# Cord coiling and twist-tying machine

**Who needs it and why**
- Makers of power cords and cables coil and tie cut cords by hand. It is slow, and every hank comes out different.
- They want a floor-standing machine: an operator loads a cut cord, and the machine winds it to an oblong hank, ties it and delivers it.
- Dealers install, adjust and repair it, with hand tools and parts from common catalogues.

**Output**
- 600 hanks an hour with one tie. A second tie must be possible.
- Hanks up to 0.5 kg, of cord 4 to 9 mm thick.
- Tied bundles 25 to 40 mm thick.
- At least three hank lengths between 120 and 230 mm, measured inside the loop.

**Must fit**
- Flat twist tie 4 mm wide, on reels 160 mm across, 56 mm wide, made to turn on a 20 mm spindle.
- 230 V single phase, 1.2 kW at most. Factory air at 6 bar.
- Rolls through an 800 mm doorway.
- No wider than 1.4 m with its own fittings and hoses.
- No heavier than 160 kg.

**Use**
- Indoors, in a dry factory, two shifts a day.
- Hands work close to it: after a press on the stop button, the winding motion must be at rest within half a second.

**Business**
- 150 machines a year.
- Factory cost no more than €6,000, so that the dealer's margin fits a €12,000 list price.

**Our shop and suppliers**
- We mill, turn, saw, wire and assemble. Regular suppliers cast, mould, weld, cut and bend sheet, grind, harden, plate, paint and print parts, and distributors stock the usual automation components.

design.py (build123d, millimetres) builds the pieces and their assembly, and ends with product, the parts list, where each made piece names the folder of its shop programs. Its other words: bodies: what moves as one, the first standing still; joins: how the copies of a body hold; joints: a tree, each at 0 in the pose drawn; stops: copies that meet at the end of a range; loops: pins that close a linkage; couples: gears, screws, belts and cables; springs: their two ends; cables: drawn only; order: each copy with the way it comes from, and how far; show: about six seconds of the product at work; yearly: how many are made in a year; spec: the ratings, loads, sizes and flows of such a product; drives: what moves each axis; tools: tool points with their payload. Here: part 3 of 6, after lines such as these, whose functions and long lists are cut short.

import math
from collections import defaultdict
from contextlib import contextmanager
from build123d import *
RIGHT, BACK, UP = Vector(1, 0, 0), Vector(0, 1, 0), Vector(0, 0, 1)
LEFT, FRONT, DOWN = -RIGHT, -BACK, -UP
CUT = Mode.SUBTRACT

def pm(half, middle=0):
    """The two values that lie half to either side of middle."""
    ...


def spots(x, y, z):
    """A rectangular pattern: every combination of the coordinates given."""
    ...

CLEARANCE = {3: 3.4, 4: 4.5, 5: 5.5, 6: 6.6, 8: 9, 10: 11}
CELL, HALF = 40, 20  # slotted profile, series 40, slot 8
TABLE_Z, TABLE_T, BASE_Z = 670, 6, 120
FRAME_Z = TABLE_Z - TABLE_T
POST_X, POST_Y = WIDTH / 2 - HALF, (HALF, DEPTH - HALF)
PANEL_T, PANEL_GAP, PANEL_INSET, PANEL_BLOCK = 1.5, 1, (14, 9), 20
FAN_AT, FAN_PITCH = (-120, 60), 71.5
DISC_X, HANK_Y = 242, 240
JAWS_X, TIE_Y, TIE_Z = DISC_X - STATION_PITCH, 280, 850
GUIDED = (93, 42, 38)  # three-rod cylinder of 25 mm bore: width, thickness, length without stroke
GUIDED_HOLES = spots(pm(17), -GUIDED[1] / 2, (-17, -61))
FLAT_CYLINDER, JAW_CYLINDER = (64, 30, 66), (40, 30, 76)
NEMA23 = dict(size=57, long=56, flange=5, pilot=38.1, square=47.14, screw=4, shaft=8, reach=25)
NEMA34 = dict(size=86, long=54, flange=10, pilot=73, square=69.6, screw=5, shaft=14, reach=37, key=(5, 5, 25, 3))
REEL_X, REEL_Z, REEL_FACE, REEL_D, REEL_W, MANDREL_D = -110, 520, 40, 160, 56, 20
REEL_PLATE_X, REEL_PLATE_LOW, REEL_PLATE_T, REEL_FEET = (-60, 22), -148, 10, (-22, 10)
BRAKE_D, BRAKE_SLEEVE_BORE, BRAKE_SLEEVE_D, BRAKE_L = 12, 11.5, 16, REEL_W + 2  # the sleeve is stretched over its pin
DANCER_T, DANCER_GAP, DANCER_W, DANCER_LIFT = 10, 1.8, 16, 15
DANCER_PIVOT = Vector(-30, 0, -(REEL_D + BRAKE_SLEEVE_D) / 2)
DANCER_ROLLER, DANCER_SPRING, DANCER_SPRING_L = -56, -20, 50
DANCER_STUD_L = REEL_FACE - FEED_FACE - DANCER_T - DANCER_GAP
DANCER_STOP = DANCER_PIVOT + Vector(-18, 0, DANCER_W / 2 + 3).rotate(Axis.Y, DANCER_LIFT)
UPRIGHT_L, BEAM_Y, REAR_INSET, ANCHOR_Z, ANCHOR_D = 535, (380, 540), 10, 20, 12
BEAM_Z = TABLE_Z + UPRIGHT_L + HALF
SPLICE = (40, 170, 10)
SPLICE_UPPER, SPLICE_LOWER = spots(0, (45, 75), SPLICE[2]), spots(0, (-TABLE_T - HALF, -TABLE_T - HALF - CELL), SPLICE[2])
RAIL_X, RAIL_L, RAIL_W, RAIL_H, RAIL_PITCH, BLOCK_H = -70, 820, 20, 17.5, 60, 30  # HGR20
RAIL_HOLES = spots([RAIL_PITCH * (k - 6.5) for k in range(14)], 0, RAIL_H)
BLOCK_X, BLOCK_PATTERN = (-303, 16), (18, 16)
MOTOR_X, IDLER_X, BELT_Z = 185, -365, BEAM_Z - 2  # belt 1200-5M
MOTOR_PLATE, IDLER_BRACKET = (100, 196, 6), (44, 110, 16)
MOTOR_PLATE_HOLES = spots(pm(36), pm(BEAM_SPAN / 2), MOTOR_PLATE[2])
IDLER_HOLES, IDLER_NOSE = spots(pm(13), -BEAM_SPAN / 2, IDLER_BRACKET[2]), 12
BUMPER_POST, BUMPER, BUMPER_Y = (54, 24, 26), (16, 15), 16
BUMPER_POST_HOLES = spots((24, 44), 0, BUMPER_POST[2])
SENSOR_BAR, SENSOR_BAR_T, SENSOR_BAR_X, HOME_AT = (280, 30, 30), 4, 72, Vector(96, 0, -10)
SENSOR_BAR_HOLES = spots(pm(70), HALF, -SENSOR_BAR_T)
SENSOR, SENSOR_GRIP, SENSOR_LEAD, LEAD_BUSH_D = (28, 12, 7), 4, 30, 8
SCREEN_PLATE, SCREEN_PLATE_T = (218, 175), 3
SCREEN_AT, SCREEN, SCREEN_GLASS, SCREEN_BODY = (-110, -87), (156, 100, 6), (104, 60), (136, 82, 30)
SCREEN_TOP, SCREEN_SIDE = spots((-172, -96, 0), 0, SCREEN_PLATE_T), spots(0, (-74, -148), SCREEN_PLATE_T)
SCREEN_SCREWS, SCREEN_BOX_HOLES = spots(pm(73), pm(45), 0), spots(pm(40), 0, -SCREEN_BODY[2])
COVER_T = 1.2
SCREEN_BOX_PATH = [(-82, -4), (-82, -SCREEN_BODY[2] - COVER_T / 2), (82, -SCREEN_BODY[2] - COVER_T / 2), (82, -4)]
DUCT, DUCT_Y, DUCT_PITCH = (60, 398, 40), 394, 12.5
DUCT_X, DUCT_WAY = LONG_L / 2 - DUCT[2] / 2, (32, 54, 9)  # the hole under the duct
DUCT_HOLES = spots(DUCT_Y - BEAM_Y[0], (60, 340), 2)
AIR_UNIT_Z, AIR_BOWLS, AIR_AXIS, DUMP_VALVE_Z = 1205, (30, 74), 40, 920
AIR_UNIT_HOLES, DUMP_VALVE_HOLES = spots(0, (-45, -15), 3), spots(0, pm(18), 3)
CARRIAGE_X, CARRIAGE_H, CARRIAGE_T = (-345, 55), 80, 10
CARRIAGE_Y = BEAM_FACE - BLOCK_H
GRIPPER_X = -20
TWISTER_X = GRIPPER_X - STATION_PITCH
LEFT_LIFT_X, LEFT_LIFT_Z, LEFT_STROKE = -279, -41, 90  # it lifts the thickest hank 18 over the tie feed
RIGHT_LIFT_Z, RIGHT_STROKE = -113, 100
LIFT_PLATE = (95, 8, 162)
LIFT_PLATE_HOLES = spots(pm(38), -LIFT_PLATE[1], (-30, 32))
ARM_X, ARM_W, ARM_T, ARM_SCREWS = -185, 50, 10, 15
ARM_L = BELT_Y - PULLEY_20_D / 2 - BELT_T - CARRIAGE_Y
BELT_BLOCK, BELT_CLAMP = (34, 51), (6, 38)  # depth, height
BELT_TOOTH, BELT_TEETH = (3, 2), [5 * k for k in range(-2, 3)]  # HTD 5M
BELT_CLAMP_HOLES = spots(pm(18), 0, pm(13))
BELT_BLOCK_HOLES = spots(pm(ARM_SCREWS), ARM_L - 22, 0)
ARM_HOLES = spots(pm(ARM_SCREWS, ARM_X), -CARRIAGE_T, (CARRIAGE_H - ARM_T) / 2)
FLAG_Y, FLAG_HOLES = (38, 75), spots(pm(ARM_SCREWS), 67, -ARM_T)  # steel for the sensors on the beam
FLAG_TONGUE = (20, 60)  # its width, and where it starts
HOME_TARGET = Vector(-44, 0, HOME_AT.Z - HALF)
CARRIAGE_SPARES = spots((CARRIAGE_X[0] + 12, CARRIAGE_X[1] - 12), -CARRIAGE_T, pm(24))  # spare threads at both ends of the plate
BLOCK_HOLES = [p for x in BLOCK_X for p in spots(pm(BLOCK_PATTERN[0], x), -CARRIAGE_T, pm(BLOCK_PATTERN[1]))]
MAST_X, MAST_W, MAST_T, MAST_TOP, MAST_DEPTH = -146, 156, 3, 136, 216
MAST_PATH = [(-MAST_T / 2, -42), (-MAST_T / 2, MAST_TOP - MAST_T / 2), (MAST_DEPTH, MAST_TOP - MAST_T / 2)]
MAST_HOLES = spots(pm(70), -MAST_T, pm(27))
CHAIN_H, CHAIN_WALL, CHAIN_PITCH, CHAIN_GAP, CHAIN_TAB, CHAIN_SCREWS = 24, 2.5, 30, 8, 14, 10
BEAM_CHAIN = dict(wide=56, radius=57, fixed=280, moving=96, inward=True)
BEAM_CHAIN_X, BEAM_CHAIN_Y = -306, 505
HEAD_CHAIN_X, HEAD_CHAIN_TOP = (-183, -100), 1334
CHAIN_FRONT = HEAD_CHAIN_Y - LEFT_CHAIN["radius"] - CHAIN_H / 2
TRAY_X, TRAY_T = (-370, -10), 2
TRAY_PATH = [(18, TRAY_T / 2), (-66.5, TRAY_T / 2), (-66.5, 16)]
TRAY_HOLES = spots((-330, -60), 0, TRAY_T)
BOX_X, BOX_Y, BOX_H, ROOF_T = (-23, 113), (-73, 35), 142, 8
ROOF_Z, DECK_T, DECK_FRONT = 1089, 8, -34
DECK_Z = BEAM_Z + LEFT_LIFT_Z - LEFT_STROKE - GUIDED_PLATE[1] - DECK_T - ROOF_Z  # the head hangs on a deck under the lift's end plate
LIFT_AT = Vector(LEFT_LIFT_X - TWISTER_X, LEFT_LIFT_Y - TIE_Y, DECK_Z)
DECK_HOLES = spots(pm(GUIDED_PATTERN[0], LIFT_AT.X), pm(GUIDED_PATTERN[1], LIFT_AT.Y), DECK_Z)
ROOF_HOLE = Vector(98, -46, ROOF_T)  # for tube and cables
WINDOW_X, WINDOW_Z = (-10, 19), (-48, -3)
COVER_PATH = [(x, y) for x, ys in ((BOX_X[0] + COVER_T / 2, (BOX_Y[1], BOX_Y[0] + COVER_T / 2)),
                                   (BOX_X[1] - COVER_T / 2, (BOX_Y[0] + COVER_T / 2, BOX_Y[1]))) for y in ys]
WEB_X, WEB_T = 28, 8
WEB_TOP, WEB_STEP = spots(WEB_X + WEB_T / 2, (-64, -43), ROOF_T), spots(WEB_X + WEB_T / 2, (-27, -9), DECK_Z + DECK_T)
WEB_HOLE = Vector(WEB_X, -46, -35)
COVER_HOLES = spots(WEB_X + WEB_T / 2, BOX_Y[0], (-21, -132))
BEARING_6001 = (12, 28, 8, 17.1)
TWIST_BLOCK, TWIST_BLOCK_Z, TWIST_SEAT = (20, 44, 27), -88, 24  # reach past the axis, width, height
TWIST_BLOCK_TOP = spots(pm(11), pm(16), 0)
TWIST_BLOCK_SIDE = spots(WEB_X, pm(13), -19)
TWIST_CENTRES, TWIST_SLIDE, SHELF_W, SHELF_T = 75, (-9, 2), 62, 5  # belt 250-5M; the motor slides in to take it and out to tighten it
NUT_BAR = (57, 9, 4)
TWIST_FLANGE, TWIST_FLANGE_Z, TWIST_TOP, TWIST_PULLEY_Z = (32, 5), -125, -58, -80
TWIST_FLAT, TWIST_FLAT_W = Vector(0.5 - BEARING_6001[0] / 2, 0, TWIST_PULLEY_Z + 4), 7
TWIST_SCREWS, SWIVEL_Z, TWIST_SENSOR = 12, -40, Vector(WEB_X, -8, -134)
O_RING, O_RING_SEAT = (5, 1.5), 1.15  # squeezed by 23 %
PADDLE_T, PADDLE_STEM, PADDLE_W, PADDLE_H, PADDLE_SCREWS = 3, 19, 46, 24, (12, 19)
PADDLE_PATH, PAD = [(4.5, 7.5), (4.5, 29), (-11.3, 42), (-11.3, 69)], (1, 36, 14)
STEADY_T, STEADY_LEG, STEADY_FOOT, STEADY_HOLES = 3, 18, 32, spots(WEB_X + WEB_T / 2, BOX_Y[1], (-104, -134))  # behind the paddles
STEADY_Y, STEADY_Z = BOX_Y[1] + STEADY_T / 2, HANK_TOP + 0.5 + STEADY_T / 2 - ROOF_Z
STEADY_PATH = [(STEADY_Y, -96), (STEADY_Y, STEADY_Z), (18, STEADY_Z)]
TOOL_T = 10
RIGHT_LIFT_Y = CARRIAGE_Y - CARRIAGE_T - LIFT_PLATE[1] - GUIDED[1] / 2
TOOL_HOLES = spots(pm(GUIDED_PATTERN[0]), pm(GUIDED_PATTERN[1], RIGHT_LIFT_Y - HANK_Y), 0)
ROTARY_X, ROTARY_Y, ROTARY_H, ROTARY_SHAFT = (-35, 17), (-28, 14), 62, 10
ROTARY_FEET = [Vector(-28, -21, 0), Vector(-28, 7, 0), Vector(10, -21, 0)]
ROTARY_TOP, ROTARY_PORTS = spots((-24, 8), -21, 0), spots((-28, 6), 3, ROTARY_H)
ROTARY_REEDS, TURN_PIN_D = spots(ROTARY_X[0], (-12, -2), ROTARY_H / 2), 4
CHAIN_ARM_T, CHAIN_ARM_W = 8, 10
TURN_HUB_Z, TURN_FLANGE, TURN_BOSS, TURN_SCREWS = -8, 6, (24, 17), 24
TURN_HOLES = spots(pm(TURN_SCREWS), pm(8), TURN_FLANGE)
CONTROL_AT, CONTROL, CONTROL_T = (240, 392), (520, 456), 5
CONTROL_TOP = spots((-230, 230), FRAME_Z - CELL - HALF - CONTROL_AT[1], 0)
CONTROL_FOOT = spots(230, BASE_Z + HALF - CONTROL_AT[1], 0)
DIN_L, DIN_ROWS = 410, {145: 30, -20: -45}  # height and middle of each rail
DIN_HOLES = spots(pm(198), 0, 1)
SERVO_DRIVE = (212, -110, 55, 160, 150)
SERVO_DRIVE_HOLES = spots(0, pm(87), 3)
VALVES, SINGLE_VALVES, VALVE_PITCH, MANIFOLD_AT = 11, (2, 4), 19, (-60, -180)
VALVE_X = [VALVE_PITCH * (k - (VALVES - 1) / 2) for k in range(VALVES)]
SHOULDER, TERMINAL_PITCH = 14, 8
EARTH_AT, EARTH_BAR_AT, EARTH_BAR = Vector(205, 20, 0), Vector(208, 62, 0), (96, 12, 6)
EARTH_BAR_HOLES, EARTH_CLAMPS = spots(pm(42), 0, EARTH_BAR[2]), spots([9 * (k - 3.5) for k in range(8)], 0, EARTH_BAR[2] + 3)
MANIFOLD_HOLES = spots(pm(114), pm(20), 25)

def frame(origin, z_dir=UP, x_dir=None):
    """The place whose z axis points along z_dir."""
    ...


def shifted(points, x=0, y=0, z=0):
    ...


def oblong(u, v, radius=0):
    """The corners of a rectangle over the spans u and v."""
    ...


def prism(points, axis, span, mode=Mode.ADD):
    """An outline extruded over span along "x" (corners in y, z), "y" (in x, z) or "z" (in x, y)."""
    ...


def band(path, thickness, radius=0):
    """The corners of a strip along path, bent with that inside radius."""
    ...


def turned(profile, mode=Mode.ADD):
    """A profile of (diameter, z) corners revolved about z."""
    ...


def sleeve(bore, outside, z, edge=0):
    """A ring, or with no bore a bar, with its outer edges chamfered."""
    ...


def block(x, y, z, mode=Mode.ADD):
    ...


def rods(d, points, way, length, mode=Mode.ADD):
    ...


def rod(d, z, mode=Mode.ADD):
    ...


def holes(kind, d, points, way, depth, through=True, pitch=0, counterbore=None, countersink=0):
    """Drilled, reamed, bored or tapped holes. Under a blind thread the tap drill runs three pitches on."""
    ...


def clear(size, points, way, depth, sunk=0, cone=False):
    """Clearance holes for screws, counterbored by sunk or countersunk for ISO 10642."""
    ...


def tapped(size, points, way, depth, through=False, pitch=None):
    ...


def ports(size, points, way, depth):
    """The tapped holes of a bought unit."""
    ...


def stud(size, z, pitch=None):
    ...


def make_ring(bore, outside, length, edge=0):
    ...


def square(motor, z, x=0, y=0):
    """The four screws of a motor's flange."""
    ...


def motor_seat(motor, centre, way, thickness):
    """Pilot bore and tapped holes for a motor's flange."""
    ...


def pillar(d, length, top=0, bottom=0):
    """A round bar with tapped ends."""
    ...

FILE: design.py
# ======== Tie reel

def make_reel_plate():
    with BuildPart() as plate:
        top = FRAME_Z - REEL_Z
        prism(oblong(REEL_PLATE_X, (REEL_PLATE_LOW, top), 3), "y", (0, REEL_PLATE_T))
        clear(8, spots(0, 0, 0), BACK, REEL_PLATE_T)
        tapped(5, [DANCER_PIVOT, DANCER_PIVOT + Vector(DANCER_SPRING, 0, -DANCER_SPRING_L)], BACK, REEL_PLATE_T, True)
        holes("ream", 5.98, [DANCER_STOP], BACK, REEL_PLATE_T)
        tapped(5, spots(REEL_FEET, REEL_PLATE_T / 2, top), DOWN, 12)
    return plate.part


def make_mandrel():
    with BuildPart() as mandrel:
        seat, end = REEL_FACE - REEL_W / 2 - 0.2, REEL_FACE + REEL_W / 2 + 0.2
        turned([(0, 0), (27, 0), (28, 0.5), (28, seat), (MANDREL_D, seat), (MANDREL_D, end - 1), (MANDREL_D - 2, end), (0, end)])
        tapped(8, spots(0, 0, 0), UP, 14)
        tapped(10, spots(0, 0, end), DOWN, 21)
    return mandrel.part


def make_tie_reel():
    with BuildPart() as reel:
        side = [(MANDREL_D + 0.3, REEL_W / 2), (REEL_D, REEL_W / 2), (REEL_D, REEL_W / 2 - 3), (REEL_D - 30, REEL_W / 2 - 3)]
        turned(side + [(d, -z) for d, z in side[::-1]])
    return reel.part


def make_dancer_arm():
    with BuildPart() as arm:
        prism(oblong((DANCER_ROLLER - 9, 9 - DANCER_PIVOT.X), pm(DANCER_W / 2), 3), "y", (-DANCER_T, 0))
        holes("ream", 6.05, spots(0, 0, 0), FRONT, DANCER_T)
        clear(5, spots((DANCER_ROLLER, -DANCER_PIVOT.X), 0, 0), FRONT, DANCER_T, cone=True)
        tapped(5, spots(DANCER_SPRING, 0, 0), FRONT, DANCER_T, True)
    return arm.part


def make_dancer_stud():
    with BuildPart() as spacer:
        sleeve(0, 12, (0, DANCER_STUD_L), 0.5)
        tapped(5, spots(0, 0, DANCER_STUD_L), DOWN, DANCER_STUD_L, True)
    return spacer.part


def make_brake_pin():
    return pillar(BRAKE_D, BRAKE_L, bottom=5)


def make_dancer_spring():
    """An extension spring with an eye at z = 0 and one at its fitted length."""
    with BuildPart() as spring:
        eyes = spots(0, -0.5, (0, DANCER_SPRING_L))
        sleeve(6, 8, (3.6, DANCER_SPRING_L - 3.6))
        rods(7.9, eyes, BACK, 1)
        for z in (3.7, DANCER_SPRING_L - 3.7):
            block(pm(3.6), pm(0.5), pm(0.5, z))
        rods(6, eyes, BACK, 1, CUT)
    return spring.part


# ======== Gantry

def make_splice_plate():
    with BuildPart() as plate:
        wide, long, thick = SPLICE
        prism(oblong(pm(wide / 2), pm(long / 2, 5), 3), "z", (0, thick))
        clear(6, SPLICE_UPPER + SPLICE_LOWER, DOWN, thick)
    return plate.part


def rail_outline(play=0):
    side = [(RAIL_W / 2 + play, 0), (RAIL_W / 2 + play, 7), (RAIL_W / 2 - 2.5 + play, 9.5), (RAIL_W / 2 - 2.5 + play, 11.5), (RAIL_W / 2 + play, 14), (RAIL_W / 2 + play, RAIL_H + play)]
    return side + [(-y, z) for y, z in side[::-1]]


def make_guide_rail():
    with BuildPart() as rail:
        prism(rail_outline(), "x", pm(RAIL_L / 2))
        clear(5, RAIL_HOLES, DOWN, RAIL_H, sunk=8.5)
    return rail.part


def make_guide_block():
    with BuildPart() as runner:  # HGH20CA
        block(pm(25.25), pm(22), (4.6, BLOCK_H))
        block(pm(38.75), pm(21.5), (5, BLOCK_H - 1))
        prism(rail_outline(0.05), "x", pm(40), CUT)
        ports(5, spots(pm(BLOCK_PATTERN[0]), pm(BLOCK_PATTERN[1]), BLOCK_H), DOWN, 6)
    return runner.part


def make_motor_plate():
    with BuildPart() as plate:
        wide, long, thick = MOTOR_PLATE
        prism(oblong(pm(wide / 2), pm(long / 2), 3), "z", (0, thick))
        motor_seat(NEMA34, Vector(0, 0, thick), DOWN, thick)
        clear(6, MOTOR_PLATE_HOLES, DOWN, thick, cone=True)
    return plate.part


def make_idler_bracket():
    """It slides along the front beam's slot to tighten the belt."""
    with BuildPart() as bracket:
        wide, long, thick = IDLER_BRACKET
        prism(oblong(pm(wide / 2), (IDLER_NOSE - long, IDLER_NOSE), 2), "z", (0, thick))
        clear(6, IDLER_HOLES, DOWN, thick, sunk=6.5)
        tapped(8, spots(0, 0, thick), DOWN, thick, True)
    return bracket.part


def make_bumper_post():
    with BuildPart() as post:
        long, high, thick = BUMPER_POST
        block((0, long), pm(high / 2), (0, thick))
        clear(6, BUMPER_POST_HOLES, DOWN, thick)
        tapped(5, spots(0, 0, BUMPER_Y), RIGHT, 10)
    return post.part


def make_bumper():
    with BuildPart() as bumper:
        sleeve(0, BUMPER[0], (0, BUMPER[1]), 1)
        stud(5, (-8, 0))
    return bumper.part


def make_sensor_bar():
    with BuildPart() as bar:
        long, deep, high = SENSOR_BAR
        block(pm(long / 2), (0, deep), (-SENSOR_BAR_T, 0))
        block(pm(long / 2), (0, SENSOR_BAR_T), (-high, 0))
        clear(5, SENSOR_BAR_HOLES, UP, SENSOR_BAR_T)
        tapped(3, [HOME_AT], BACK, SENSOR_BAR_T, True)
        holes("drill", LEAD_BUSH_D, [HOME_AT + LEFT * SENSOR_LEAD], BACK, SENSOR_BAR_T)
    return bar.part


def make_screen_plate():
    with BuildPart() as plate:
        (wide, high), through = SCREEN_PLATE, (0, SCREEN_PLATE_T)
        end, low = RAIL_X + RAIL_L / 2 + 2 - POST_X, -RAIL_W / 2 - 2  # a notch for the rail
        prism([(HALF - wide, 15 - high, 5), (HALF, 15 - high, 5), (HALF, 15, 5), (end, 15, 2), (end, low, 2), (HALF - wide, low, 5)], "z", through)
        prism(oblong(pm(SCREEN_BODY[0] / 2 + 0.5, SCREEN_AT[0]), pm(SCREEN_BODY[1] / 2 + 0.5, SCREEN_AT[1]), 4), "z", through, CUT)
        clear(6, SCREEN_TOP + SCREEN_SIDE, DOWN, SCREEN_PLATE_T)
        clear(3, shifted(SCREEN_SCREWS, *SCREEN_AT), UP, SCREEN_PLATE_T, cone=True)
    return plate.part


def make_touch_screen():
    with BuildPart() as screen:
        wide, high, thick = SCREEN
        prism(oblong(pm(wide / 2), pm(high / 2), 4), "z", (0, thick))
        chamfer(screen.edges().group_by(Axis.Z)[-1], 1.5)
        prism(oblong(pm(SCREEN_BODY[0] / 2), pm(SCREEN_BODY[1] / 2), 4), "z", (-SCREEN_BODY[2], 0))
        block(pm(SCREEN_GLASS[0] / 2), pm(SCREEN_GLASS[1] / 2), (thick - 3, thick), CUT)
        ports(3, SCREEN_SCREWS, UP, 4.5)
        ports(4, SCREEN_BOX_HOLES, UP, 9)
    return screen.part


def make_screen_glass():
    with BuildPart() as glass:
        block(pm(SCREEN_GLASS[0] / 2), pm(SCREEN_GLASS[1] / 2), (SCREEN[2] - 3, SCREEN[2] - 1))
    return glass.part


def make_screen_box():
    with BuildPart() as box:
        prism(band(SCREEN_BOX_PATH, COVER_T, COVER_T), "y", pm(62))
        clear(4, SCREEN_BOX_HOLES, DOWN, COVER_T)
    return box.part


def make_duct():
    with BuildPart() as duct:
        wide, long, high = DUCT
        side = [(wide / 2, 0), (wide / 2, high - 2), (wide / 2 - 2.5, high - 2), (wide / 2 - 2.5, high - 4), (wide / 2 - 2, high - 4), (wide / 2 - 2, 2)]
        prism(side + [(-x, z) for x, z in side[::-1]], "y", (0, long))
        with Locations(*spots(0, [DUCT_PITCH * k for k in range(1, int(long / DUCT_PITCH) + 1)], high / 2 + 1)):
            Box(wide, 5, 20, mode=CUT)
        clear(5, DUCT_HOLES, DOWN, 2)
    return duct.part


def make_duct_bush():
    with BuildPart() as bush:
        wide, long, radius = DUCT_WAY
        low = -TABLE_T - 2
        for out, z, mode in ((0, (low, 1), Mode.ADD), (0.8, (0, 1), Mode.ADD), (0.4, (low + 1, -TABLE_T), Mode.ADD), (-1, (low, 1), CUT)):
            prism(oblong(pm(wide / 2 + out), pm(long / 2 + out), radius + out), "z", z, mode)
    return bush.part


def make_duct_lid():
    with BuildPart() as lid:
        wide, long, high = DUCT
        side = [(wide / 2 - u, high - v) for u, v in ((0, 0), (0, 2), (2.5, 2), (2.5, 4), (2.1, 4), (2.8, 6), (3.6, 6), (3.6, 2))]
        prism(side + [(-x, z) for x, z in side[::-1]], "y", (0, long))
    return lid.part


def make_air_unit():
    """Filter-regulator and lubricator on their bracket: x runs to the rear, y up, z away from the upright."""
    with BuildPart() as unit:
        block((-10, 60), (-58, -4), (0, 3))
        block((42, 60), (-22, -4), (3, 22))
        for x in AIR_BOWLS:
            prism(oblong(pm(20, x), pm(20, AIR_AXIS), 5), "y", (-26, 22))
            rods(38, spots(x, -26, AIR_AXIS), FRONT, 98)
            rods(10, spots(x, -124, AIR_AXIS), FRONT, 14)
            rods(26, spots(x, 22, AIR_AXIS), BACK, 10)
        block(AIR_BOWLS, pm(16), pm(18, AIR_AXIS))
        rods(15, spots(AIR_BOWLS[0] - 36, 0, AIR_AXIS), RIGHT, AIR_BOWLS[1] - AIR_BOWLS[0] + 72)
        clear(5, AIR_UNIT_HOLES, DOWN, 3)
    return unit.part


def make_air_knob():
    with BuildPart() as knob:
        turned([(0, 0), (31, 0), (28, 36, 2), (0, 36)])
    return knob.part


def make_air_gauge():
    with BuildPart() as gauge:
        turned([(0, 0), (12, 0), (12, 8), (40, 8, 3), (40, 32), (36, 32), (36, 30), (0, 30)])
    return gauge.part


def make_dump_valve():
    with BuildPart() as valve:
        block((-10, 50), pm(28), (0, 3))
        prism(oblong(pm(26), (3, 44), 8), "x", (12, 50))
        block((18, 44), (26, 50), (6, 32))
        clear(5, DUMP_VALVE_HOLES, DOWN, 3)
    return valve.part


# ======== Carriage

def lift_holes(x, z):
    """Where the four screws of a hanging lift cylinder enter the plate behind it."""
    return [Vector(x + p.X, 0, z - p.Z) for p in GUIDED_HOLES]


def make_carriage_plate():
    with BuildPart() as plate:
        prism(oblong(CARRIAGE_X, pm(CARRIAGE_H / 2), 2), "y", (-CARRIAGE_T, 0))
        clear(5, BLOCK_HOLES, BACK, CARRIAGE_T, sunk=5.5)
        clear(4, ARM_HOLES, BACK, CARRIAGE_T, sunk=4.5)
        mounts = lift_holes(LEFT_LIFT_X, LEFT_LIFT_Z) + shifted(LIFT_PLATE_HOLES, GRIPPER_X, LIFT_PLATE[1]) + shifted(MAST_HOLES, MAST_X, MAST_T)
        tapped(5, shifted(mounts, y=-CARRIAGE_T), BACK, CARRIAGE_T, True)
        tapped(8, [HOME_TARGET + FRONT * CARRIAGE_T], BACK, CARRIAGE_T, True)
        tapped(4, CARRIAGE_SPARES, BACK, CARRIAGE_T, True)
    return plate.part


def make_lift_plate():
    with BuildPart() as plate:
        wide, thick, high = LIFT_PLATE
        prism(oblong(pm(wide / 2), (RIGHT_LIFT_Z, RIGHT_LIFT_Z + high), 2), "y", (-thick, 0))
        clear(5, LIFT_PLATE_HOLES, BACK, thick, cone=True)
        tapped(5, shifted(lift_holes(0, RIGHT_LIFT_Z), y=-thick), BACK, thick, True)
    return plate.part


def make_belt_arm():
    with BuildPart() as arm:
        block(pm(ARM_W / 2), (0, ARM_L), (-ARM_T, 0))
        tapped(4, spots(pm(ARM_SCREWS), 0, -ARM_T / 2), BACK, 13)
        clear(5, BELT_BLOCK_HOLES, DOWN, ARM_T, sunk=5.5)
        tapped(4, FLAG_HOLES, UP, ARM_T, True)
    return arm.part


def make_sensor_flag():
    with BuildPart() as flag:
        (left, right), (front, rear), (wide, root) = pm(ARM_W / 2), FLAG_Y, FLAG_TONGUE
        prism([(left, front, 2), (left + wide, front, 2), (left + wide, root, 2), (right, root, 2), (right, rear, 2), (left, rear, 2)], "z", (-ARM_T - PANEL_T, -ARM_T))
        clear(4, FLAG_HOLES, DOWN, PANEL_T)
    return flag.part


def make_belt_block():
    with BuildPart() as hanger:
        top = BEAM_Z + CARRIAGE_H / 2 - ARM_T - BELT_Z
        block(pm(ARM_W / 2), (-BELT_BLOCK[0], 0), (top - BELT_BLOCK[1], top))
        tapped(5, shifted(BELT_BLOCK_HOLES, y=-ARM_L, z=top), DOWN, 10)
        tapped(4, BELT_CLAMP_HOLES, FRONT, 9)
    return hanger.part


def make_belt_clamp():
    with BuildPart() as clamp:
        thick, high = BELT_CLAMP
        block(pm(ARM_W / 2), (0, thick), pm(high / 2))
        with BuildSketch(), Locations(*[(x, 0) for x in BELT_TEETH]):
            SlotOverall(2 * BELT_TOOTH[1], BELT_TOOTH[0], rotation=90)
        extrude(amount=high / 2, both=True, mode=CUT)
        clear(4, BELT_CLAMP_HOLES, BACK, thick)
    return clamp.part


def make_chain_mast():
    with BuildPart() as mast:
        prism(band(MAST_PATH, MAST_T, 4), "x", pm(MAST_W / 2))
        clear(5, MAST_HOLES, BACK, MAST_T)
        for x in HEAD_CHAIN_X:
            clear(4, spots(pm(CHAIN_SCREWS, x - MAST_X), 0, HEAD_CHAIN_TOP + CHAIN_TAB / 2 - BEAM_Z), FRONT, MAST_T)
        end = BEAM_CHAIN_X + BEAM_CHAIN["moving"] + CHAIN_TAB / 2
        clear(4, spots(end - MAST_X, pm(CHAIN_SCREWS, BEAM_CHAIN_Y - CARRIAGE_Y + CARRIAGE_T), MAST_TOP), DOWN, MAST_T)
    return mast.part


def make_chain_tray():
    with BuildPart() as tray:
        prism(band(TRAY_PATH, TRAY_T, TRAY_T), "x", TRAY_X)
        clear(5, TRAY_HOLES, DOWN, TRAY_T)
        end = BEAM_CHAIN_X + BEAM_CHAIN["fixed"] + CHAIN_TAB / 2
        clear(4, spots(end, pm(CHAIN_SCREWS, BEAM_CHAIN_Y - BEAM_Y[1]), TRAY_T), DOWN, TRAY_T)
    return tray.part


def chain_links(path, wide, tab):
    """Links along path, which ends at a tab with two screw holes; tab is the y of its near face."""
    with BuildPart() as links:
        end = path[-1][0]
        prism(band(path, CHAIN_H), "z", pm(wide / 2))
        prism(band(path, CHAIN_H - 2 * CHAIN_WALL), "z", pm(wide / 2 - 4), CUT)
        with Locations(*[frame(p, UP, Vector(b) - Vector(a)) for a, p, b in zip(path, path[1:], path[2:])]):
            Box(CHAIN_GAP, 2 * CHAIN_H, wide - 8, mode=CUT)
        block((end, end + CHAIN_TAB), (tab, tab + CHAIN_WALL), pm(wide / 2))
        clear(4, spots(end + CHAIN_TAB / 2, tab, pm(CHAIN_SCREWS)), BACK, CHAIN_WALL)
    return links.part


def straight_links(length, y):
    count = round(length / CHAIN_PITCH)
    return [(length * k / count, y) for k in range(count + 1)]


def make_chain_run(wide, radius, fixed, **_):
    """The fixed part of an energy chain that bends about the origin."""
    return chain_links(straight_links(fixed, -radius), wide, -radius - CHAIN_H / 2)


def make_chain_loop(wide, radius, moving, inward=False, **_):
    """The moving part of an energy chain: its bend and its free run."""
    count = round(math.pi * radius / CHAIN_PITCH)
    bend = [tuple(Vector(0, -radius).rotate(Axis.Z, -180 * k / count) + LEFT * 6)[:2] for k in range(count + 1)]
    return chain_links([(0, -radius), *bend, *straight_links(moving, radius)[1:]], wide, radius - CHAIN_H / 2 if inward else radius + CHAIN_H / 2 - CHAIN_WALL)


# ======== Left head

def make_head_deck():
    with BuildPart() as deck:
        prism(oblong(pm(GUIDED[0] / 2, LIFT_AT.X), (DECK_FRONT, LIFT_AT.Y + GUIDED[1] / 2 - 1), 2), "z", (DECK_Z, DECK_Z + DECK_T))
        clear(6, shifted(DECK_HOLES, z=DECK_T), DOWN, DECK_T)
        clear(4, WEB_STEP, DOWN, DECK_T, cone=True)
    return deck.part

def make_head_roof():
    """Its notch passes round the lift's body at the top of the stroke."""
    with BuildPart() as roof:
        chain_x, chain_y = HEAD_CHAIN_X[0] - TWISTER_X, CHAIN_FRONT - TIE_Y
        (left, right), front = pm(GUIDED[0] / 2 + 2.5, LIFT_AT.X), LIFT_AT.Y - GUIDED[1] / 2 - 2
        prism([(BOX_X[0], BOX_Y[0], 2), (chain_x + 20, BOX_Y[0], 2), (chain_x + 20, chain_y), (BOX_X[1], chain_y, 5.5), (BOX_X[1], BOX_Y[1], 2),
               (right, BOX_Y[1], 2), (right, front, 4), (left, front, 4), (left, BOX_Y[1], 2), (BOX_X[0], BOX_Y[1], 2)], "z", (0, ROOF_T))
        clear(4, WEB_TOP, DOWN, ROOF_T, cone=True)
        holes("drill", 14, [ROOF_HOLE], DOWN, ROOF_T)
        clear(4, spots(pm(CHAIN_SCREWS, chain_x), BOX_Y[0], ROOF_T / 2), BACK, chain_y - BOX_Y[0])
    return roof.part


def make_head_web():
    with BuildPart() as web:
        faces, front, riser = (WEB_X, WEB_X + WEB_T), BOX_Y[0] + COVER_T, DECK_FRONT - 2
        prism([(front, -BOX_H), (BOX_Y[1], -BOX_H), (BOX_Y[1], DECK_Z), (riser, DECK_Z, 2), (riser, 0), (front, 0)], "x", faces)
        prism(oblong(pm(TWIST_BLOCK[1] / 2 + 2), (TWIST_BLOCK_Z - 2, TWIST_TOP + 4), 4), "x", faces, CUT)  # shelf and belt pass here
        clear(4, [*shifted(TWIST_BLOCK_SIDE, z=TWIST_BLOCK_Z), Vector(WEB_X, 0, SWIVEL_Z)], RIGHT, WEB_T)
        tapped(3, [TWIST_SENSOR], RIGHT, WEB_T, True)
        holes("drill", 12, [WEB_HOLE], RIGHT, WEB_T)
        tapped(4, shifted(WEB_TOP, z=-ROOF_T) + shifted(WEB_STEP, z=-DECK_T), DOWN, 10)
        tapped(4, STEADY_HOLES, FRONT, 9)
        tapped(4, shifted(COVER_HOLES, y=COVER_T), BACK, 9)
    return web.part


def make_head_cover():
    with BuildPart() as cover:
        prism(band(COVER_PATH, COVER_T, COVER_T), "z", (-BOX_H, 0))
        prism(oblong(WINDOW_X, WINDOW_Z, 1), "y", pm(COVER_T, BOX_Y[0]), CUT)
        clear(4, COVER_HOLES, BACK, COVER_T)
    return cover.part


def make_twister_block():
    with BuildPart() as housing:
        reach, wide, high = TWIST_BLOCK
        block((-reach, WEB_X), pm(wide / 2), (-high, 0))
        holes("drill", 23, spots(0, 0, 0), DOWN, high)
        holes("bore", BEARING_6001[1], spots(0, 0, 0), DOWN, TWIST_SEAT, through=False)
        tapped(4, TWIST_BLOCK_TOP, DOWN, 9)
        tapped(4, TWIST_BLOCK_SIDE, LEFT, 10)
    return housing.part


def make_motor_shelf():
    """It keeps the bearings in their block, and the twister's motor slides under its slots."""
    with BuildPart() as shelf:
        neck, shoulder, slide = TWIST_BLOCK[1] / 2, WEB_X + WEB_T + 0.5, TWIST_SLIDE[1] - TWIST_SLIDE[0]
        side = [(-TWIST_BLOCK[0], neck, 3), (shoulder, neck, 1.5), (shoulder, SHELF_W / 2, 3), (TWIST_CENTRES + SHELF_W / 2 + TWIST_SLIDE[1], SHELF_W / 2, 3)]
        prism(side + [(x, -y, radius) for x, y, radius in side[::-1]], "z", (0, SHELF_T))
        rod(23, (0, SHELF_T), CUT)
        with BuildSketch(), Locations((TWIST_CENTRES + sum(TWIST_SLIDE) / 2, 0)):
            SlotCenterToCenter(slide, NEMA23["pilot"] + 0.4)
            with Locations(*square(NEMA23, 0)):
                SlotCenterToCenter(slide, CLEARANCE[4])
        extrude(amount=SHELF_T, mode=CUT)
        clear(4, TWIST_BLOCK_TOP, UP, SHELF_T)
    return shelf.part


def make_nut_bar():
    """It lies on the shelf, so the motor's screws are tightened from below with the belt on."""
    with BuildPart() as bar:
        long, wide, thick = NUT_BAR
        prism(oblong(pm(long / 2), pm(wide / 2), 2), "z", (0, thick))
        tapped(4, spots(pm(NEMA23["square"] / 2), 0, thick), DOWN, thick, True)
    return bar.part


def make_twister_shaft():
    with BuildPart() as shaft:
        (flange, thick), d, low, seat = TWIST_FLANGE, BEARING_6001[0], TWIST_FLANGE_Z, TWIST_BLOCK_Z - TWIST_SEAT
        turned([(0, low), (flange - 1, low), (flange, low + 0.5), (flange, low + thick), (16, low + thick), (16, seat), (d, seat),
                (d, TWIST_TOP - 0.5), (d - 1, TWIST_TOP), (0, TWIST_TOP)])
        block((-d, TWIST_FLAT.X), pm(d), pm(TWIST_FLAT_W / 2, TWIST_FLAT.Z), CUT)
        holes("drill", 4.2, spots(0, 0, TWIST_TOP), DOWN, TWIST_TOP - low)  # air for the pincer
        holes("drill", O_RING[0] + 2 * O_RING[1], spots(0, 0, low), UP, O_RING_SEAT, through=False)
        tapped(5, spots(0, 0, TWIST_TOP), DOWN, 7)
        clear(3, spots(0, pm(TWIST_SCREWS), low), UP, thick)
    return shaft.part


def make_twister_spacer():
    return make_ring(23, BEARING_6001[1] - 0.2, TWIST_SEAT - 2 * BEARING_6001[2], 0.3)


def make_twister_collar():
    """One stands between the inner rings and one under the pulley."""
    return make_ring(BEARING_6001[0] + 0.2, 16, TWIST_SEAT - 2 * BEARING_6001[2], 0.3)


def make_paddle():
    with BuildPart() as paddle:
        prism(band(PADDLE_PATH, PADDLE_T, PADDLE_T), "y", pm(PADDLE_W / 2))
        end = PADDLE_PATH[-1][1]
        side = [(PADDLE_STEM / 2, 0), (PADDLE_STEM / 2, end - PADDLE_H), (PADDLE_W / 2, end - PADDLE_H + 3, 16), (PADDLE_W / 2, end, 1.5)]
        prism(side + [(-y, *rest) for y, *rest in side[::-1]], "x", pm(PADDLE_W), Mode.INTERSECT)
        clear(3, spots(3, 0, PADDLE_SCREWS), RIGHT, PADDLE_T)
    return paddle.part


def make_grip_pad():
    with BuildPart() as pad:
        (x, end), (thick, wide, high) = PADDLE_PATH[-1], PAD
        block((x - PADDLE_T / 2 - thick, x - PADDLE_T / 2), pm(wide / 2), (end - high, end))
    return pad.part


def make_hank_steady():
    """The hank hangs by a tie behind its middle; its short end bears up against this foot, so it stays level."""
    with BuildPart() as steady:
        top, leg, foot, arm = STEADY_PATH[0][1], STEADY_LEG / 2, STEADY_FOOT / 2, WEB_X + WEB_T + 3
        ankle, sole = STEADY_Z + 8, STEADY_Z - STEADY_T
        prism(band(STEADY_PATH, STEADY_T, STEADY_T), "x", (-foot, arm))
        prism([(-leg, top, 3), (arm, top, 3), (arm, -BOX_H, 3), (leg, -BOX_H, 6), (leg, ankle + 7), (foot, ankle), (foot, sole),
               (-foot, sole), (-foot, ankle), (-leg, ankle + 7)], "y", (0, 2 * STEADY_Y), Mode.INTERSECT)
        clear(4, STEADY_HOLES, BACK, STEADY_T)
    return steady.part


# ======== Right head

def make_tool_plate():
    with BuildPart() as plate:
        (near, far), side = pm(GUIDED[1] / 2 - 1, RIGHT_LIFT_Y - HANK_Y), GUIDED[0] / 2
        prism([(ROTARY_X[0], ROTARY_Y[0], 2), (ROTARY_X[1], ROTARY_Y[0], 2), (ROTARY_X[1], near, 6), (side, near, 2), (side, far, 2),
               (-side, far, 2), (-side, near, 2), (ROTARY_X[0], near, 6)], "z", (0, TOOL_T))
        rod(TURN_BOSS[0] + 2, (0, TOOL_T), CUT)
        clear(6, TOOL_HOLES, UP, TOOL_T)
        clear(4, ROTARY_FEET, UP, TOOL_T, cone=True)
        holes("drill", 5, spots(ROTARY_X[1], 0, TOOL_T / 2), LEFT, ROTARY_X[1] - ROTARY_X[0])  # the hub's cross pin is driven in and out here
    return plate.part


def make_turn_hub():
    with BuildPart() as hub:
        d, high = TURN_BOSS
        prism(oblong(pm(FLAT_CYLINDER[0] / 2), pm(FLAT_CYLINDER[1] / 2), 2), "z", (0, TURN_FLANGE))
        rod(d, (0, high))
        holes("ream", ROTARY_SHAFT, spots(0, 0, high), DOWN, high)
        clear(4, TURN_HOLES, DOWN, TURN_FLANGE, cone=True)
        holes("ream", TURN_PIN_D - 0.02, spots(d / 2, 0, TOOL_T / 2 - TURN_HUB_Z), LEFT, d)
    return hub.part


def make_chain_arm():
    with BuildPart() as arm:
        chain_x, rear = HEAD_CHAIN_X[1] - GRIPPER_X, CHAIN_FRONT - HANK_Y
        front = rear - CHAIN_ARM_W
        prism([(chain_x - 18, front, 2), (ROTARY_X[1], front, 2), (ROTARY_X[1], rear + 9, 2), (ROTARY_X[0], rear + 9, 2),
               (ROTARY_X[0], rear, 5.5), (chain_x - 18, rear)], "z", (0, CHAIN_ARM_T))
        clear(4, shifted(ROTARY_TOP, z=CHAIN_ARM_T), DOWN, CHAIN_ARM_T, cone=True)
        clear(4, spots(pm(CHAIN_SCREWS, chain_x), front, CHAIN_ARM_T / 2), BACK, CHAIN_ARM_W)
    return arm.part


# ======== Controls

def make_control_plate():
    with BuildPart() as plate:
        (right, top), tab = (v / 2 for v in CONTROL), CONTROL_FOOT[0]
        prism([(-right, -top, 3), (tab.X - 20, -top, 3), (tab.X - 20, tab.Y - 12, 3), (right, tab.Y - 12, 3), (right, top, 3), (-right, top, 3)], "z", (-CONTROL_T, 0))
        clear(6, CONTROL_TOP + CONTROL_FOOT, DOWN, CONTROL_T)
        mounts = [p for y, x in DIN_ROWS.items() for p in shifted(DIN_HOLES, x, y)] + shifted(SERVO_DRIVE_HOLES, *SERVO_DRIVE[:2]) + shifted(MANIFOLD_HOLES, *MANIFOLD_AT)
        tapped(4, [Vector(p.X, p.Y, 0) for p in mounts + shifted(EARTH_BAR_HOLES, *EARTH_BAR_AT)], DOWN, CONTROL_T, True)
        tapped(5, [EARTH_AT], DOWN, CONTROL_T, True)
    return plate.part


def make_din_rail():
    with BuildPart() as rail:  # EN 60715, 35 x 7.5
        prism(band([(-17.5, 7), (-13, 7), (-13, 0.5), (13, 0.5), (13, 7), (17.5, 7)], 1), "x", pm(DIN_L / 2))
        clear(4, DIN_HOLES, DOWN, 1)
    return rail.part


def casing(wide, high, deep, back=0):
    """A control unit with a row of terminals on the shoulders above and below its front."""
    block(pm(wide / 2), pm(high / 2), (back, deep - SHOULDER))
    block(pm(wide / 2), pm(high / 2 - SHOULDER), (back, deep))
    block(pm(wide / 2 - 4), pm(high / 2 - SHOULDER - 4), (deep - 1, deep), CUT)
    count = int(wide / TERMINAL_PITCH)
    with Locations(*spots([TERMINAL_PITCH * (k - (count - 1) / 2) for k in range(count)], pm((high - SHOULDER) / 2), deep - SHOULDER)):
        Box(6, 8, 2, mode=CUT)


def make_rail_unit(wide, high, deep):
    """A unit that snaps on the 35 mm rail."""
    with BuildPart() as unit:
        casing(wide, high, deep, 4)
        side = [(17.55, 7.5), (17.55, 6.5), (16.75, 6.5), (16.75, 5), (17.7, 4)]
        prism(side + [(-y, z) for y, z in side[::-1]], "x", pm(wide), CUT)
    return unit.part


def make_servo_drive():
    with BuildPart() as drive:
        wide, high, deep = SERVO_DRIVE[2:]
        casing(wide, high, deep)
        block(pm(wide / 2), pm(high / 2 + 14), (0, 3))
        with Locations(*spots(wide / 2, 0, list(range(14, 110, 12)))):
            Box(24, high, 7, mode=CUT)
        clear(4, SERVO_DRIVE_HOLES, DOWN, 3)
    return drive.part


def make_valve_manifold():
    with BuildPart() as manifold:
        block(pm(122), pm(30), (0, 25))
        for number, x in enumerate(VALVE_X):
            block(pm(9, x), (-30, 36), (25, 52))
            block(pm(8, x), (36, 62), (26, 56))
            rods(11, spots(x, -9 if number in SINGLE_VALVES else pm(9), 52), UP, 10)
        rods(14, spots(122, 0, 12), RIGHT, 14)
        rods(14, spots(-122, 0, 12), LEFT, 14)  # common exhaust
        clear(4, MANIFOLD_HOLES, DOWN, 25)
    return manifold.part


def make_button_body():
    with BuildPart() as body:
        sleeve(0, 30, (0, 9), 1.5)
        prism(oblong((8, 32), pm(10), 5), "z", (0, 4))
        stud(22, (-20, 0), pitch=1)
        block(pm(7.5), pm(7.5), (-48, -20))
    return body.part


def make_ring_nut():
    with BuildPart() as nut:
        rod(29, (0, 6))
        tapped(22, spots(0, 0, 0), UP, 6, True, pitch=1)
    return nut.part


def make_stop_mushroom():
    with BuildPart() as cap:
        turned([(0, 9), (20, 9), (20, 16), (38, 16, 1), (38, 29, 6), (0, 32)])
    return cap.part


def make_start_cap():
    with BuildPart() as cap:
        turned([(0, 9), (23, 9), (23, 15, 2), (0, 16)])
    return cap.part


def make_main_switch():
    with BuildPart() as switch:
        sleeve(0, 34, (0, 8), 1.5)
        block(pm(4), pm(15), (8, 20))
        stud(22, (-14, 0), pitch=1)
        block(pm(7.5), pm(7.5), (-48, -14))
    return switch.part


def make_fan():
    with BuildPart() as fan:
        prism(oblong(pm(40), pm(40), 4), "z", (-25, 0))
        rod(76, (-25, 0), CUT)
        rod(32, (-24, -1))
        with Locations((0, 0, -12)), PolarLocations(26.5, 7):
            Box(24, 18, 1.2, rotation=(40, 0, 0))
        ports(4, spots(pm(FAN_PITCH / 2), pm(FAN_PITCH / 2), 0), DOWN, 12)
    return fan.part


def make_plug(d, long, pins=0):
    """A round plug or coupling; its cable enters at z = 0."""
    with BuildPart() as plug:
        turned([(0, 0), (0.6 * d, 0), (0.7 * d, 0.3 * long), (d, 0.35 * long), (d, 0.9 * long), (0.8 * d, long), (0, long)])
        if pins:
            rods(4.8, spots(pm(pins / 2), 0, long), UP, 19)
    return plug.part


def make_earth_bar():
    with BuildPart() as bar:
        long, wide, high = EARTH_BAR
        block(pm(long / 2), pm(wide / 2), (0, high))
        rods(7, EARTH_CLAMPS, DOWN, 3)
        clear(4, EARTH_BAR_HOLES, DOWN, high)
    return bar.part


# ======== List of pieces

def made(material, finish, *names):
    return {name: {"folder": name.lower().replace(" ", "_"), "material": material, "finish": finish} for name in names}


def bought(what, **parts):
    """The parts of one bought unit, each with its material, finish and grams."""
    return {name.replace("_", " "): {"bought": what, "material": material, "finish": finish, "grams": grams} for name, (material, finish, grams) in parts.items()}


def standard(what, *names):
    return {name: {"bought": what} for name in names}


PROFILE, PLATE, STAINLESS, ACETAL = "aluminium 6063-T6", "aluminium 6061-T6", "stainless steel 304", "acetal (POM)"
ALLOY, DARK_ALLOY, STEEL, BLACK, GREY = "aluminium", "#74756c anodised", "steel", "black plastic", "#b8bcc0 plastic"
PIECES = {
    **made(PROFILE, ALLOY, "Corner post", "Top rail", "Bottom rail", "Wide cross rail", "Cross rail", "Middle post", "Upright", "Front beam", "Rear beam", "Beam tie",
           "Door rail", "Hinge stile", "Handle stile", "Sensor bar"),
    **made(PLATE, ALLOY, "Winding disc", "Servo plate", "Servo pillar", "Slide bracket", "Clamp adapter", "Knife post", "Reel plate", "Mandrel", "Dancer arm", "Dancer stud",
           "Splice plate", "Motor plate", "Idler bracket", "Bumper post", "Carriage plate", "Lift plate", "Belt arm", "Belt block", "Belt clamp",
           "Head deck", "Head roof", "Head web", "Twister block", "Motor shelf", "Twister spacer", "Tool plate", "Turn hub", "Chain arm", "Outer spacer", "Post slider", "Control plate"),
    **made(PLATE, "black anodised", "Spindle housing", "Bearing cap", "Feed plate", "Feed foot", "Feed hub", "Pinch lever"),
    **made(PLATE, DARK_ALLOY, "Wide head", "Jaw head", "Narrow head", "Fixed post", "Knife guide"),
    **made("steel C45", "blackened steel", "Spindle", "Inner spacer", "Pulley spacer", "Disc hub", "Spool", "Twister shaft", "Twister collar", "Meter axle", "Balance weight"),
    **made("steel C45", "nickel", "Finger lever", "Tail lever", "Tie jaw"),
    **made("alloy steel 42CrMo4", "nickel", "Sliding post", "Guide post"),
    **made("stainless steel 303", "stainless steel", "Tail tip"),
    **made(STAINLESS, STEEL, "Table"),
    **made(STAINLESS, "stainless steel", "Chute", "Finger", "Paddle", "Head cover", "Cord rest", "Hank rest", "Hank pad", "Hank steady"),
    **made("steel DC01", "#a9adc2 paint", "Front panel", "Left panel", "Right panel", "Rear panel"),
    **made("steel DC01", "#b5b5a6 paint", "Screen plate", "Screen box", "Chain mast", "Chain tray"),
    **made("galvanised steel DX51D", "zinc steel", "Floor panel", "Partition", "Strike plate", "Union stay", "Sensor flag"),
    **made("mild steel S235", "blackened steel", "Foot plate", "Nut bar"),
    **made("tool steel O1", STEEL, "Blade", "Anvil"),
    **made("spring steel", STEEL, "Pinch spring"),
    **made("ABS", "#a9adc2 plastic", "Door sheet"),
    **made(ACETAL, "white plastic", "Cord cleat", "Meter wheel"),
    **made(ACETAL, "#d9d2a8 plastic", "Tie roller"),
    **made(ACETAL, BLACK, "Tie channel", "Brake pin"),
    **made("FR4", "#22307c plastic", "Sensor board"),
    **bought("AC servo motor 80 mm, 230 V 750 W, 2.39 Nm, 3000 rpm, with encoder and keyway", Servo_case=(ALLOY, "black paint", 2200), Servo_rotor=(STEEL, STEEL, 700)),
    **bought("stepper motor NEMA 34, 3 Nm, 4 A, with keyway", Carriage_motor=(STEEL, "black paint", 1200), Carriage_rotor=(STEEL, STEEL, 500), Carriage_motor_cap=(ALLOY, ALLOY, 150)),
    **bought("stepper motor NEMA 23, 1.2 Nm, 2.8 A", Stepper_case=(STEEL, "black paint", 520), Stepper_rotor=(STEEL, STEEL, 190)),
    **bought("three-rod guided air cylinder 25 x 90", Left_lift_body=(ALLOY, ALLOY, 1010), Left_lift_rods=(STEEL, "chrome", 760)),
    **bought("three-rod guided air cylinder 25 x 100", Right_lift_body=(ALLOY, ALLOY, 1080), Right_lift_rods=(STEEL, "chrome", 800)),
    **bought("three-rod guided air cylinder 25 x 30", Guide_lift_body=(ALLOY, ALLOY, 560), Guide_lift_rods=(STEEL, "chrome", 540)),
    **bought("twin-rod air cylinder 16 x 50", Guide_slide_body=(ALLOY, ALLOY, 300), Guide_slide_rods=(STEEL, "chrome", 120)),
    **bought("free-mount air cylinder 20 x 15, spring return", Release_cylinder=(ALLOY, ALLOY, 100), Release_piston=(STEEL, "chrome", 30)),
    **bought("flat air cylinder 20 x 10", Grip_cylinder=(ALLOY, ALLOY, 290), Grip_piston=(STEEL, "chrome", 35)),
    **bought("flat air cylinder 25 x 15", Finger_cylinder=(ALLOY, ALLOY, 270), Finger_piston=(STEEL, "chrome", 50)),
    **bought("compact air cylinder 25 x 5", Jaw_cylinder=(ALLOY, ALLOY, 200), Jaw_piston=(STEEL, "chrome", 50)),
    **bought("free-mount air cylinder 20 x 10", Knife_cylinder=(ALLOY, ALLOY, 100), Knife_piston=(STEEL, "chrome", 30)),
    **bought("rotary air actuator, 180 degrees, 1.5 Nm, with end cushions for 0.12 J and a cross hole in its shaft", Rotary_case=(ALLOY, DARK_ALLOY, 330), Rotary_shaft=(STEEL, STEEL, 90)),
    **bought("angular finger cylinder 32, shut by air, 1.8 Nm", Pincer_body=(ALLOY, ALLOY, 90), Pincer_piston=(STEEL, STEEL, 50), Pincer_lever=(STEEL, "blackened steel", 12)),
    **bought("linear guide HGR20 x 820 with two HGH20CA blocks", Guide_rail=(STEEL, STEEL, 1810), Guide_block=(STEEL, STEEL, 300)),
    **bought("linear guide MGN12 x 100 with one MGN12H block", Post_rail=(STEEL, STEEL, 65), Post_block=(STEEL, STEEL, 54)),
    **bought("rail plug C5", Rail_plug=("PA6", "#2f6b4f plastic", 0.2)),
    **bought("timing pulley 72-5M, bore 25 with keyway and an M6 hole in its face", Spindle_pulley=(ALLOY, ALLOY, 560)),
    **bought("timing pulley 24-5M, bore 19 with keyway", Servo_pulley=(ALLOY, ALLOY, 50)),
    **bought("timing pulley 20-5M, bore 14 with keyway", Carriage_pulley=(ALLOY, ALLOY, 36)),
    **bought("timing pulley 20-5M, bore 12", Twister_pulley=(ALLOY, ALLOY, 28)),
    **bought("timing pulley 20-5M, bore 8", Stepper_pulley=(ALLOY, ALLOY, 28)),
    **bought("idler pulley 20-5M on ball bearings", Idler_pulley=(ALLOY, ALLOY, 25), Idler_core=(STEEL, STEEL, 40)),
    **bought("timing belt 550-5M-15", Spindle_belt=("rubber", "black rubber", 33)),
    **bought("timing belt 1200-5M-15", Carriage_belt=("rubber", "black rubber", 72)),
    **bought("timing belt 250-5M-9", Twister_belt=("rubber", "black rubber", 9)),
    **bought("energy chain 19 x 48, R57, with end brackets", Beam_chain_run=("PA6", BLACK, 110), Beam_chain_loop=("PA6", BLACK, 150)),
    **bought("energy chain 19 x 28, R38, 16 links, with end brackets", Left_chain_run=("PA6", BLACK, 120), Left_chain_loop=("PA6", BLACK, 70)),
    **bought("energy chain 19 x 28, R38, 17 links, with end brackets", Right_chain_run=("PA6", BLACK, 130), Right_chain_loop=("PA6", BLACK, 70)),
    **bought("rotary air union G1/4", Union_case=(ALLOY, ALLOY, 65), Union_rotor=(STEEL, STEEL, 35)),
    **bought("rotary air union M5", Swivel_case=("PA6", BLACK, 12), Swivel_rotor=("brass", "nickel", 9)),
    **bought("push-in elbow M5 for 6 mm tube", Elbow=("PA6", BLACK, 5)),
    **bought("push-in elbow M5 for 4 mm tube", Small_elbow=("PA6", BLACK, 4)),
    **bought("straight meter-out flow control M5 for 4 mm tube", Turn_throttle=("PA6", BLACK, 6)),
    **bought("oil-catching exhaust silencer with M16 bulkhead fitting for 8 mm tube", Exhaust_silencer=("PA6", BLACK, 70)),
    **bought("flow control elbow G1/8 for 6 mm tube", Flow_control=("PA6", BLACK, 18)),
    **bought("flow control elbow M5 for 6 mm tube", Slide_throttle=("PA6", BLACK, 8)),
    **bought("pressure regulator elbow M5 for 6 mm tube, 0.1 to 0.5 MPa, with free return flow", Clamp_regulator=("PA6", BLACK, 15)),
    **bought("air filter-regulator and lubricator G1/4, 40 micron, with gauge", Air_unit=(ALLOY, ALLOY, 600), Air_knob=("PA6", BLACK, 20), Air_gauge=(STEEL, "black paint", 60)),
    **bought("solenoid dump valve 3/2, 24 V 3 W, with pressure switch", Dump_valve=(ALLOY, "black paint", 260)),
    **bought("manifold of nine 5/2 and two 3/2 solenoid valves, 24 V 1 W each, with pilot checks for both lifts and a piped exhaust", Valve_manifold=(ALLOY, ALLOY, 1900)),
    **bought("circuit breaker 2-pole C10, 230 V", Breaker=("PA6", "white plastic", 220)),
    **bought("contactor 12 A, coil 24 V", Contactor=("PA6", GREY, 380)),
    **bought("safety relay 24 V, two channels, with instant and 0.5 s delayed contacts", Safety_relay=("PA6", "yellow plastic", 350)),
    **bought("PLC 24 V, 36 inputs, 24 outputs, 4 pulse axes, RS-485", PLC=("ABS", "dark grey plastic", 800)),
    **bought("row of 9 terminal blocks 4 mm2", Terminal_row=("PA6", GREY, 130)),
    **bought("earth bar with 8 screw clamps", Earth_bar=("brass", "brass", 60)),
    **bought("power supply 230 V to 24 V 5 A", Logic_supply=(ALLOY, ALLOY, 600)),
    **bought("power supply 230 V to 48 V 7.5 A", Stepper_supply=(ALLOY, ALLOY, 1000)),
    **bought("mains filter 230 V 10 A", Mains_filter=(STEEL, "zinc steel", 300)),
    **bought("stepper driver 48 V 6 A", Carriage_driver=(ALLOY, "black paint", 400)),
    **bought("stepper driver 48 V 4.2 A, for the feed", Feed_driver=(ALLOY, "black paint", 280)),
    **bought("stepper driver 48 V 4.2 A, for the twister", Twister_driver=(ALLOY, "black paint", 280)),
    **bought("servo drive 230 V 750 W with braking resistor and quick-stop input", Servo_drive=("ABS", "dark grey plastic", 1400)),
    **bought("DIN rail 35 x 7.5 x 410", DIN_rail=(STEEL, "zinc steel", 140)),
    **bought("touch screen 4.7 inch, 24 V 5 W, with brass thread inserts", Touch_screen=("ABS", BLACK, 330), Screen_glass=("glass", "#4d565c plastic", 30)),
    **bought("emergency stop button 22 mm, two break contacts", Stop_button=("PA6", BLACK, 45), Stop_mushroom=("PA6", "#b5303a plastic", 12)),
    **bought("push button 22 mm, one make contact", Start_button=("PA6", BLACK, 35), Start_cap=("PA6", "#1f8a55 plastic", 3)),
    **bought("main switch 2-pole, 230 V 16 A", Main_switch=("PA6", BLACK, 60)),
    **bought("ring nut M22 x 1", Ring_nut=("PA6", BLACK, 2)),
    **bought("fan 80 mm, 24 V 2 W", Fan=("PA6", BLACK, 80)),
    **bought("round cable connector, 4 poles, 7 A", Motor_plug=("zinc", "nickel", 35)),
    **bought("quick air coupling for 8 mm tube", Air_coupling=("brass", "nickel", 45)),
    **bought("earthed mains plug 230 V 16 A", Mains_plug=("PVC", BLACK, 50)),
    **bought("flat inductive sensor, 4 mm range, 24 V", Proximity_switch=("PA6", BLACK, 4)),
    **bought("clip-in reed switch, 24 V, with two-core lead", Reed_switch=("PA6", BLACK, 1)),
    **bought("slotted wiring duct 60 x 40", Duct=("PVC", "#8e9ba3 plastic", 130)),
    **bought("lid for wiring duct 60", Duct_lid=("PVC", "#8e9ba3 plastic", 70)),
    **bought("snap bush for a 28 mm hole in 6 mm plate", Grommet=("PA6", BLACK, 2)),
    **bought("snap bush for a 28 mm hole in 1.5 mm sheet", Partition_grommet=("PA6", BLACK, 1)),
    **bought("snap bush for an 8 mm hole in 4 mm plate", Lead_grommet=("PA6", BLACK, 0.4)),
    **bought("snap bush for a 32 x 54 opening", Duct_bush=("PA6", BLACK, 2)),
    **bought("rubber buffer 16 x 15, M5", Bumper=("rubber", "black rubber", 7)),
    **bought("swivel castor 80 mm, 100 kg", Castor_plate=(STEEL, "zinc steel", 250), Castor_fork=(STEEL, "zinc steel", 330), Castor_wheel=("PA6", "grey plastic", 80),
             Castor_tread=("TPU", "#6e2428 plastic", 65)),
    **bought("levelling foot 80 mm, M12", Foot_pad=("PA6", BLACK, 110), Foot_stem=(STEEL, "zinc steel", 100)),
    **bought("profile hinge 54 x 46", Post_leaf=("zinc", "zinc steel", 45), Door_leaf=("zinc", "zinc steel", 35)),
    **bought("bow handle, 90 mm centres", Handle=(ALLOY, "chrome", 30)),
    **bought("magnetic door catch", Magnet_catch=("PA6", BLACK, 40)),
    **bought("corner key for door profile 30 x 20", Corner_key=(ALLOY, ALLOY, 60)),
    **bought("spacer sleeve 8 x 5.3 x 18", Door_sleeve=(STEEL, "zinc steel", 4)),
    **bought("snap-in panel block, slot 8, M5", Panel_block=("PA6", BLACK, 10)),
    **bought("profile end cap 40 x 40", End_cap=("PA6", BLACK, 6)),
    **bought("cross nut 12 x 38, M6", Anchor_nut=(STEEL, "zinc steel", 30)),
    **bought("hammer nut M3, slot 8", Slot_nut_M3=(STEEL, "zinc steel", 4)),
    **bought("hammer nut M5, slot 8", Slot_nut_M5=(STEEL, "zinc steel", 4)),
    **bought("hammer nut M6, slot 8", Slot_nut_M6=(STEEL, "zinc steel", 4)),
    **bought("gland lock nut M16 x 1.5", Gland_nut=("PA6", GREY, 2)),
    **bought("stacking box 400 x 260 x 240", Bin=("PP", "#8f8c78 plastic", 950)),
    **bought("reel of 4 mm twist tie", Tie_reel=("PP", "grey plastic", 900)),
    **bought("rubber tyre 36 x 28 x 8", Feed_tyre=("rubber", "black rubber", 4)),
    **bought("push-on rubber sleeve 16 x 58 for a 12 mm pin", Brake_sleeve=("rubber", "black rubber", 6)),
    **bought("self-adhesive rubber pad 36 x 14 x 1", Grip_pad=("rubber", "black rubber", 0.6)),
    **bought("countersunk ring magnet 10 x 3, for M3", Magnet=(STEEL, "nickel", 1.4)),
    **bought("self-locking bearing nut GUK M25 x 1.5 with nylon insert", Spindle_lock_nut=(STEEL, "zinc steel", 45)),
    **bought("hardened dowel pin ISO 8734 8 x 100", Winding_pin=("hardened steel 100Cr6", STEEL, 39)),
    **bought("extension spring 1 x 8, free length 40, 1.1 N/mm, 5 N initial tension", Dancer_spring=("spring steel", STEEL, 4)),
    **bought("shoulder screw 6 x 12, M5", Roller_screw=(STEEL, STEEL, 6)),
    **bought("shoulder screw 6 x 20, M5", Spring_post=(STEEL, STEEL, 8)),
    **bought("shoulder screw 4 x 25, M3", Lever_screw=(STEEL, "blackened steel", 4)),
    **bought("parallel key DIN 6885 A 8 x 7 x 18", Key=(STEEL, STEEL, 7)),
    **bought("parallel key DIN 6885 A 6 x 6 x 28", Servo_key=(STEEL, STEEL, 7.5)),
    **bought("parallel key DIN 6885 A 5 x 5 x 25", Carriage_key=(STEEL, STEEL, 4.7)),
    **bought("hardened washer DIN 6340 M8", Post_washer=(STEEL, "blackened steel", 11)),
    **bought("hardened washer DIN 6340 M10", Wide_washer=(STEEL, "stainless steel", 16)),
    **bought("toothed lock washer DIN 6798 M4", Toothed_washer_M4=("spring steel", "zinc steel", 0.2)),
    **bought("toothed lock washer DIN 6798 M5", Toothed_washer_M5=("spring steel", "zinc steel", 0.3)),
    **bought("toothed earthing washer for slot 8, M5", Earth_terminal=(STEEL, "zinc steel", 4)),
    **bought("weld stud ISO 13918 M4 x 8", Earth_stud=(STEEL, STEEL, 1)),
    **standard("BEARING 6205", "Bearing 6205 inner", "Bearing 6205 outer"),
    **standard("BEARING 6001", "Bearing 6001 inner", "Bearing 6001 outer"),
    **standard("BEARING 624", "Bearing 624 inner", "Bearing 624 outer"),
    **standard("ISO2338 6x30", "Pivot pin"), **standard("ISO2338 6x20", "Stop pin"), **standard("ISO2338 4x14", "Pinch axle"), **standard("ISO2338 4x24", "Turn pin"),
    **standard("ISO4032 M4", "Nut M4"), **standard("ISO4032 M5", "Nut M5"), **standard("ISO4032 M8", "Nut M8"), **standard("ISO4032 M12", "Nut M12"),
    **standard("ISO7089 M6", "Washer M6"),
    **standard("ORING 5x1.5", "O ring"), **standard("GLAND M16", "Cable gland"),
}


# ======== Putting it together: each call places copies, gives them to a body and adds a step to the order
# Set screws, shoulder screws and all screws on disc, carriage, heads and grippers go in with medium thread locker.

PLACES, BODIES, JOINS = defaultdict(list), defaultdict(list, frame=[]), []
JOINTS, STOPS, LOOPS, COUPLES, DRIVES, CABLES = [], [], [], [], [], []
open_steps, open_bodies = [[]], ["frame"]
SCREW_NAMES = {"ISO4762": "Cap screw", "ISO7380": "Button screw", "ISO10642": "Countersunk screw", "ISO4026": "Set screw", "ISO4017": "Hexagon screw"}
CAP, BUTTON, SUNK, GRUB, HEX = SCREW_NAMES


def point(place, *p):
    return (place * Pos(*p)).position


def heading(place, way):
    return point(place, way) - place.position


def new(piece, place, body=None):
    PLACES[piece].append(place)
    copy = f"{piece}-{len(PLACES[piece])}"
    BODIES[body or open_bodies[-1]].append(copy)
    return copy


def step(put, way=None, travel=None, **more):
    if way is not None and open_steps[-1]:
        more |= {"from": [round(v, 4) for v in way], "travel": travel or 120}
    open_steps[-1].append({"put": put, **more})
    return put


def fit(piece, place, way=None, travel=None, body=None, **more):
    """One copy, which comes from the side way."""
    return step([new(piece, place, body)], way, travel, **more)[0]


def unit(parts, place, way=None, travel=None):
    """A bought unit: its parts, each with its body, go in together."""
    return step([new(piece, place, body) for piece, body in parts.items()], way, travel)


@contextmanager
def group(name, way=None, travel=None, body=None, **more):
    """What is built aside, and then goes in as one."""
    open_steps.append([])
    open_bodies.append(body or open_bodies[-1])
    yield
    open_bodies.pop()
    steps = open_steps.pop()
    open_steps[-1].append({"group": name, "steps": steps})
    step([f"@{name}"], way, travel, **more)


def screws(screw, place, heads, way, body=None):
    """Screws (standard, size, length) with their heads at points of place, driven along way."""
    standard, size, length = screw
    piece, back = f"{SCREW_NAMES[standard]} M{size}x{length}", heading(place, -way)
    PIECES[piece] = {"bought": f"{standard} M{size}x{length}", "finish": "blackened steel" if standard in (CAP, GRUB) else "stainless steel"}
    return step([new(piece, frame(point(place, p), back), body) for p in heads], back, length + 12)


def nuts(size, place, seats, way, body=None, travel=15):
    return step([new(f"Nut M{size}", frame(point(place, p), heading(place, way)), body) for p in seats], heading(place, way), travel)
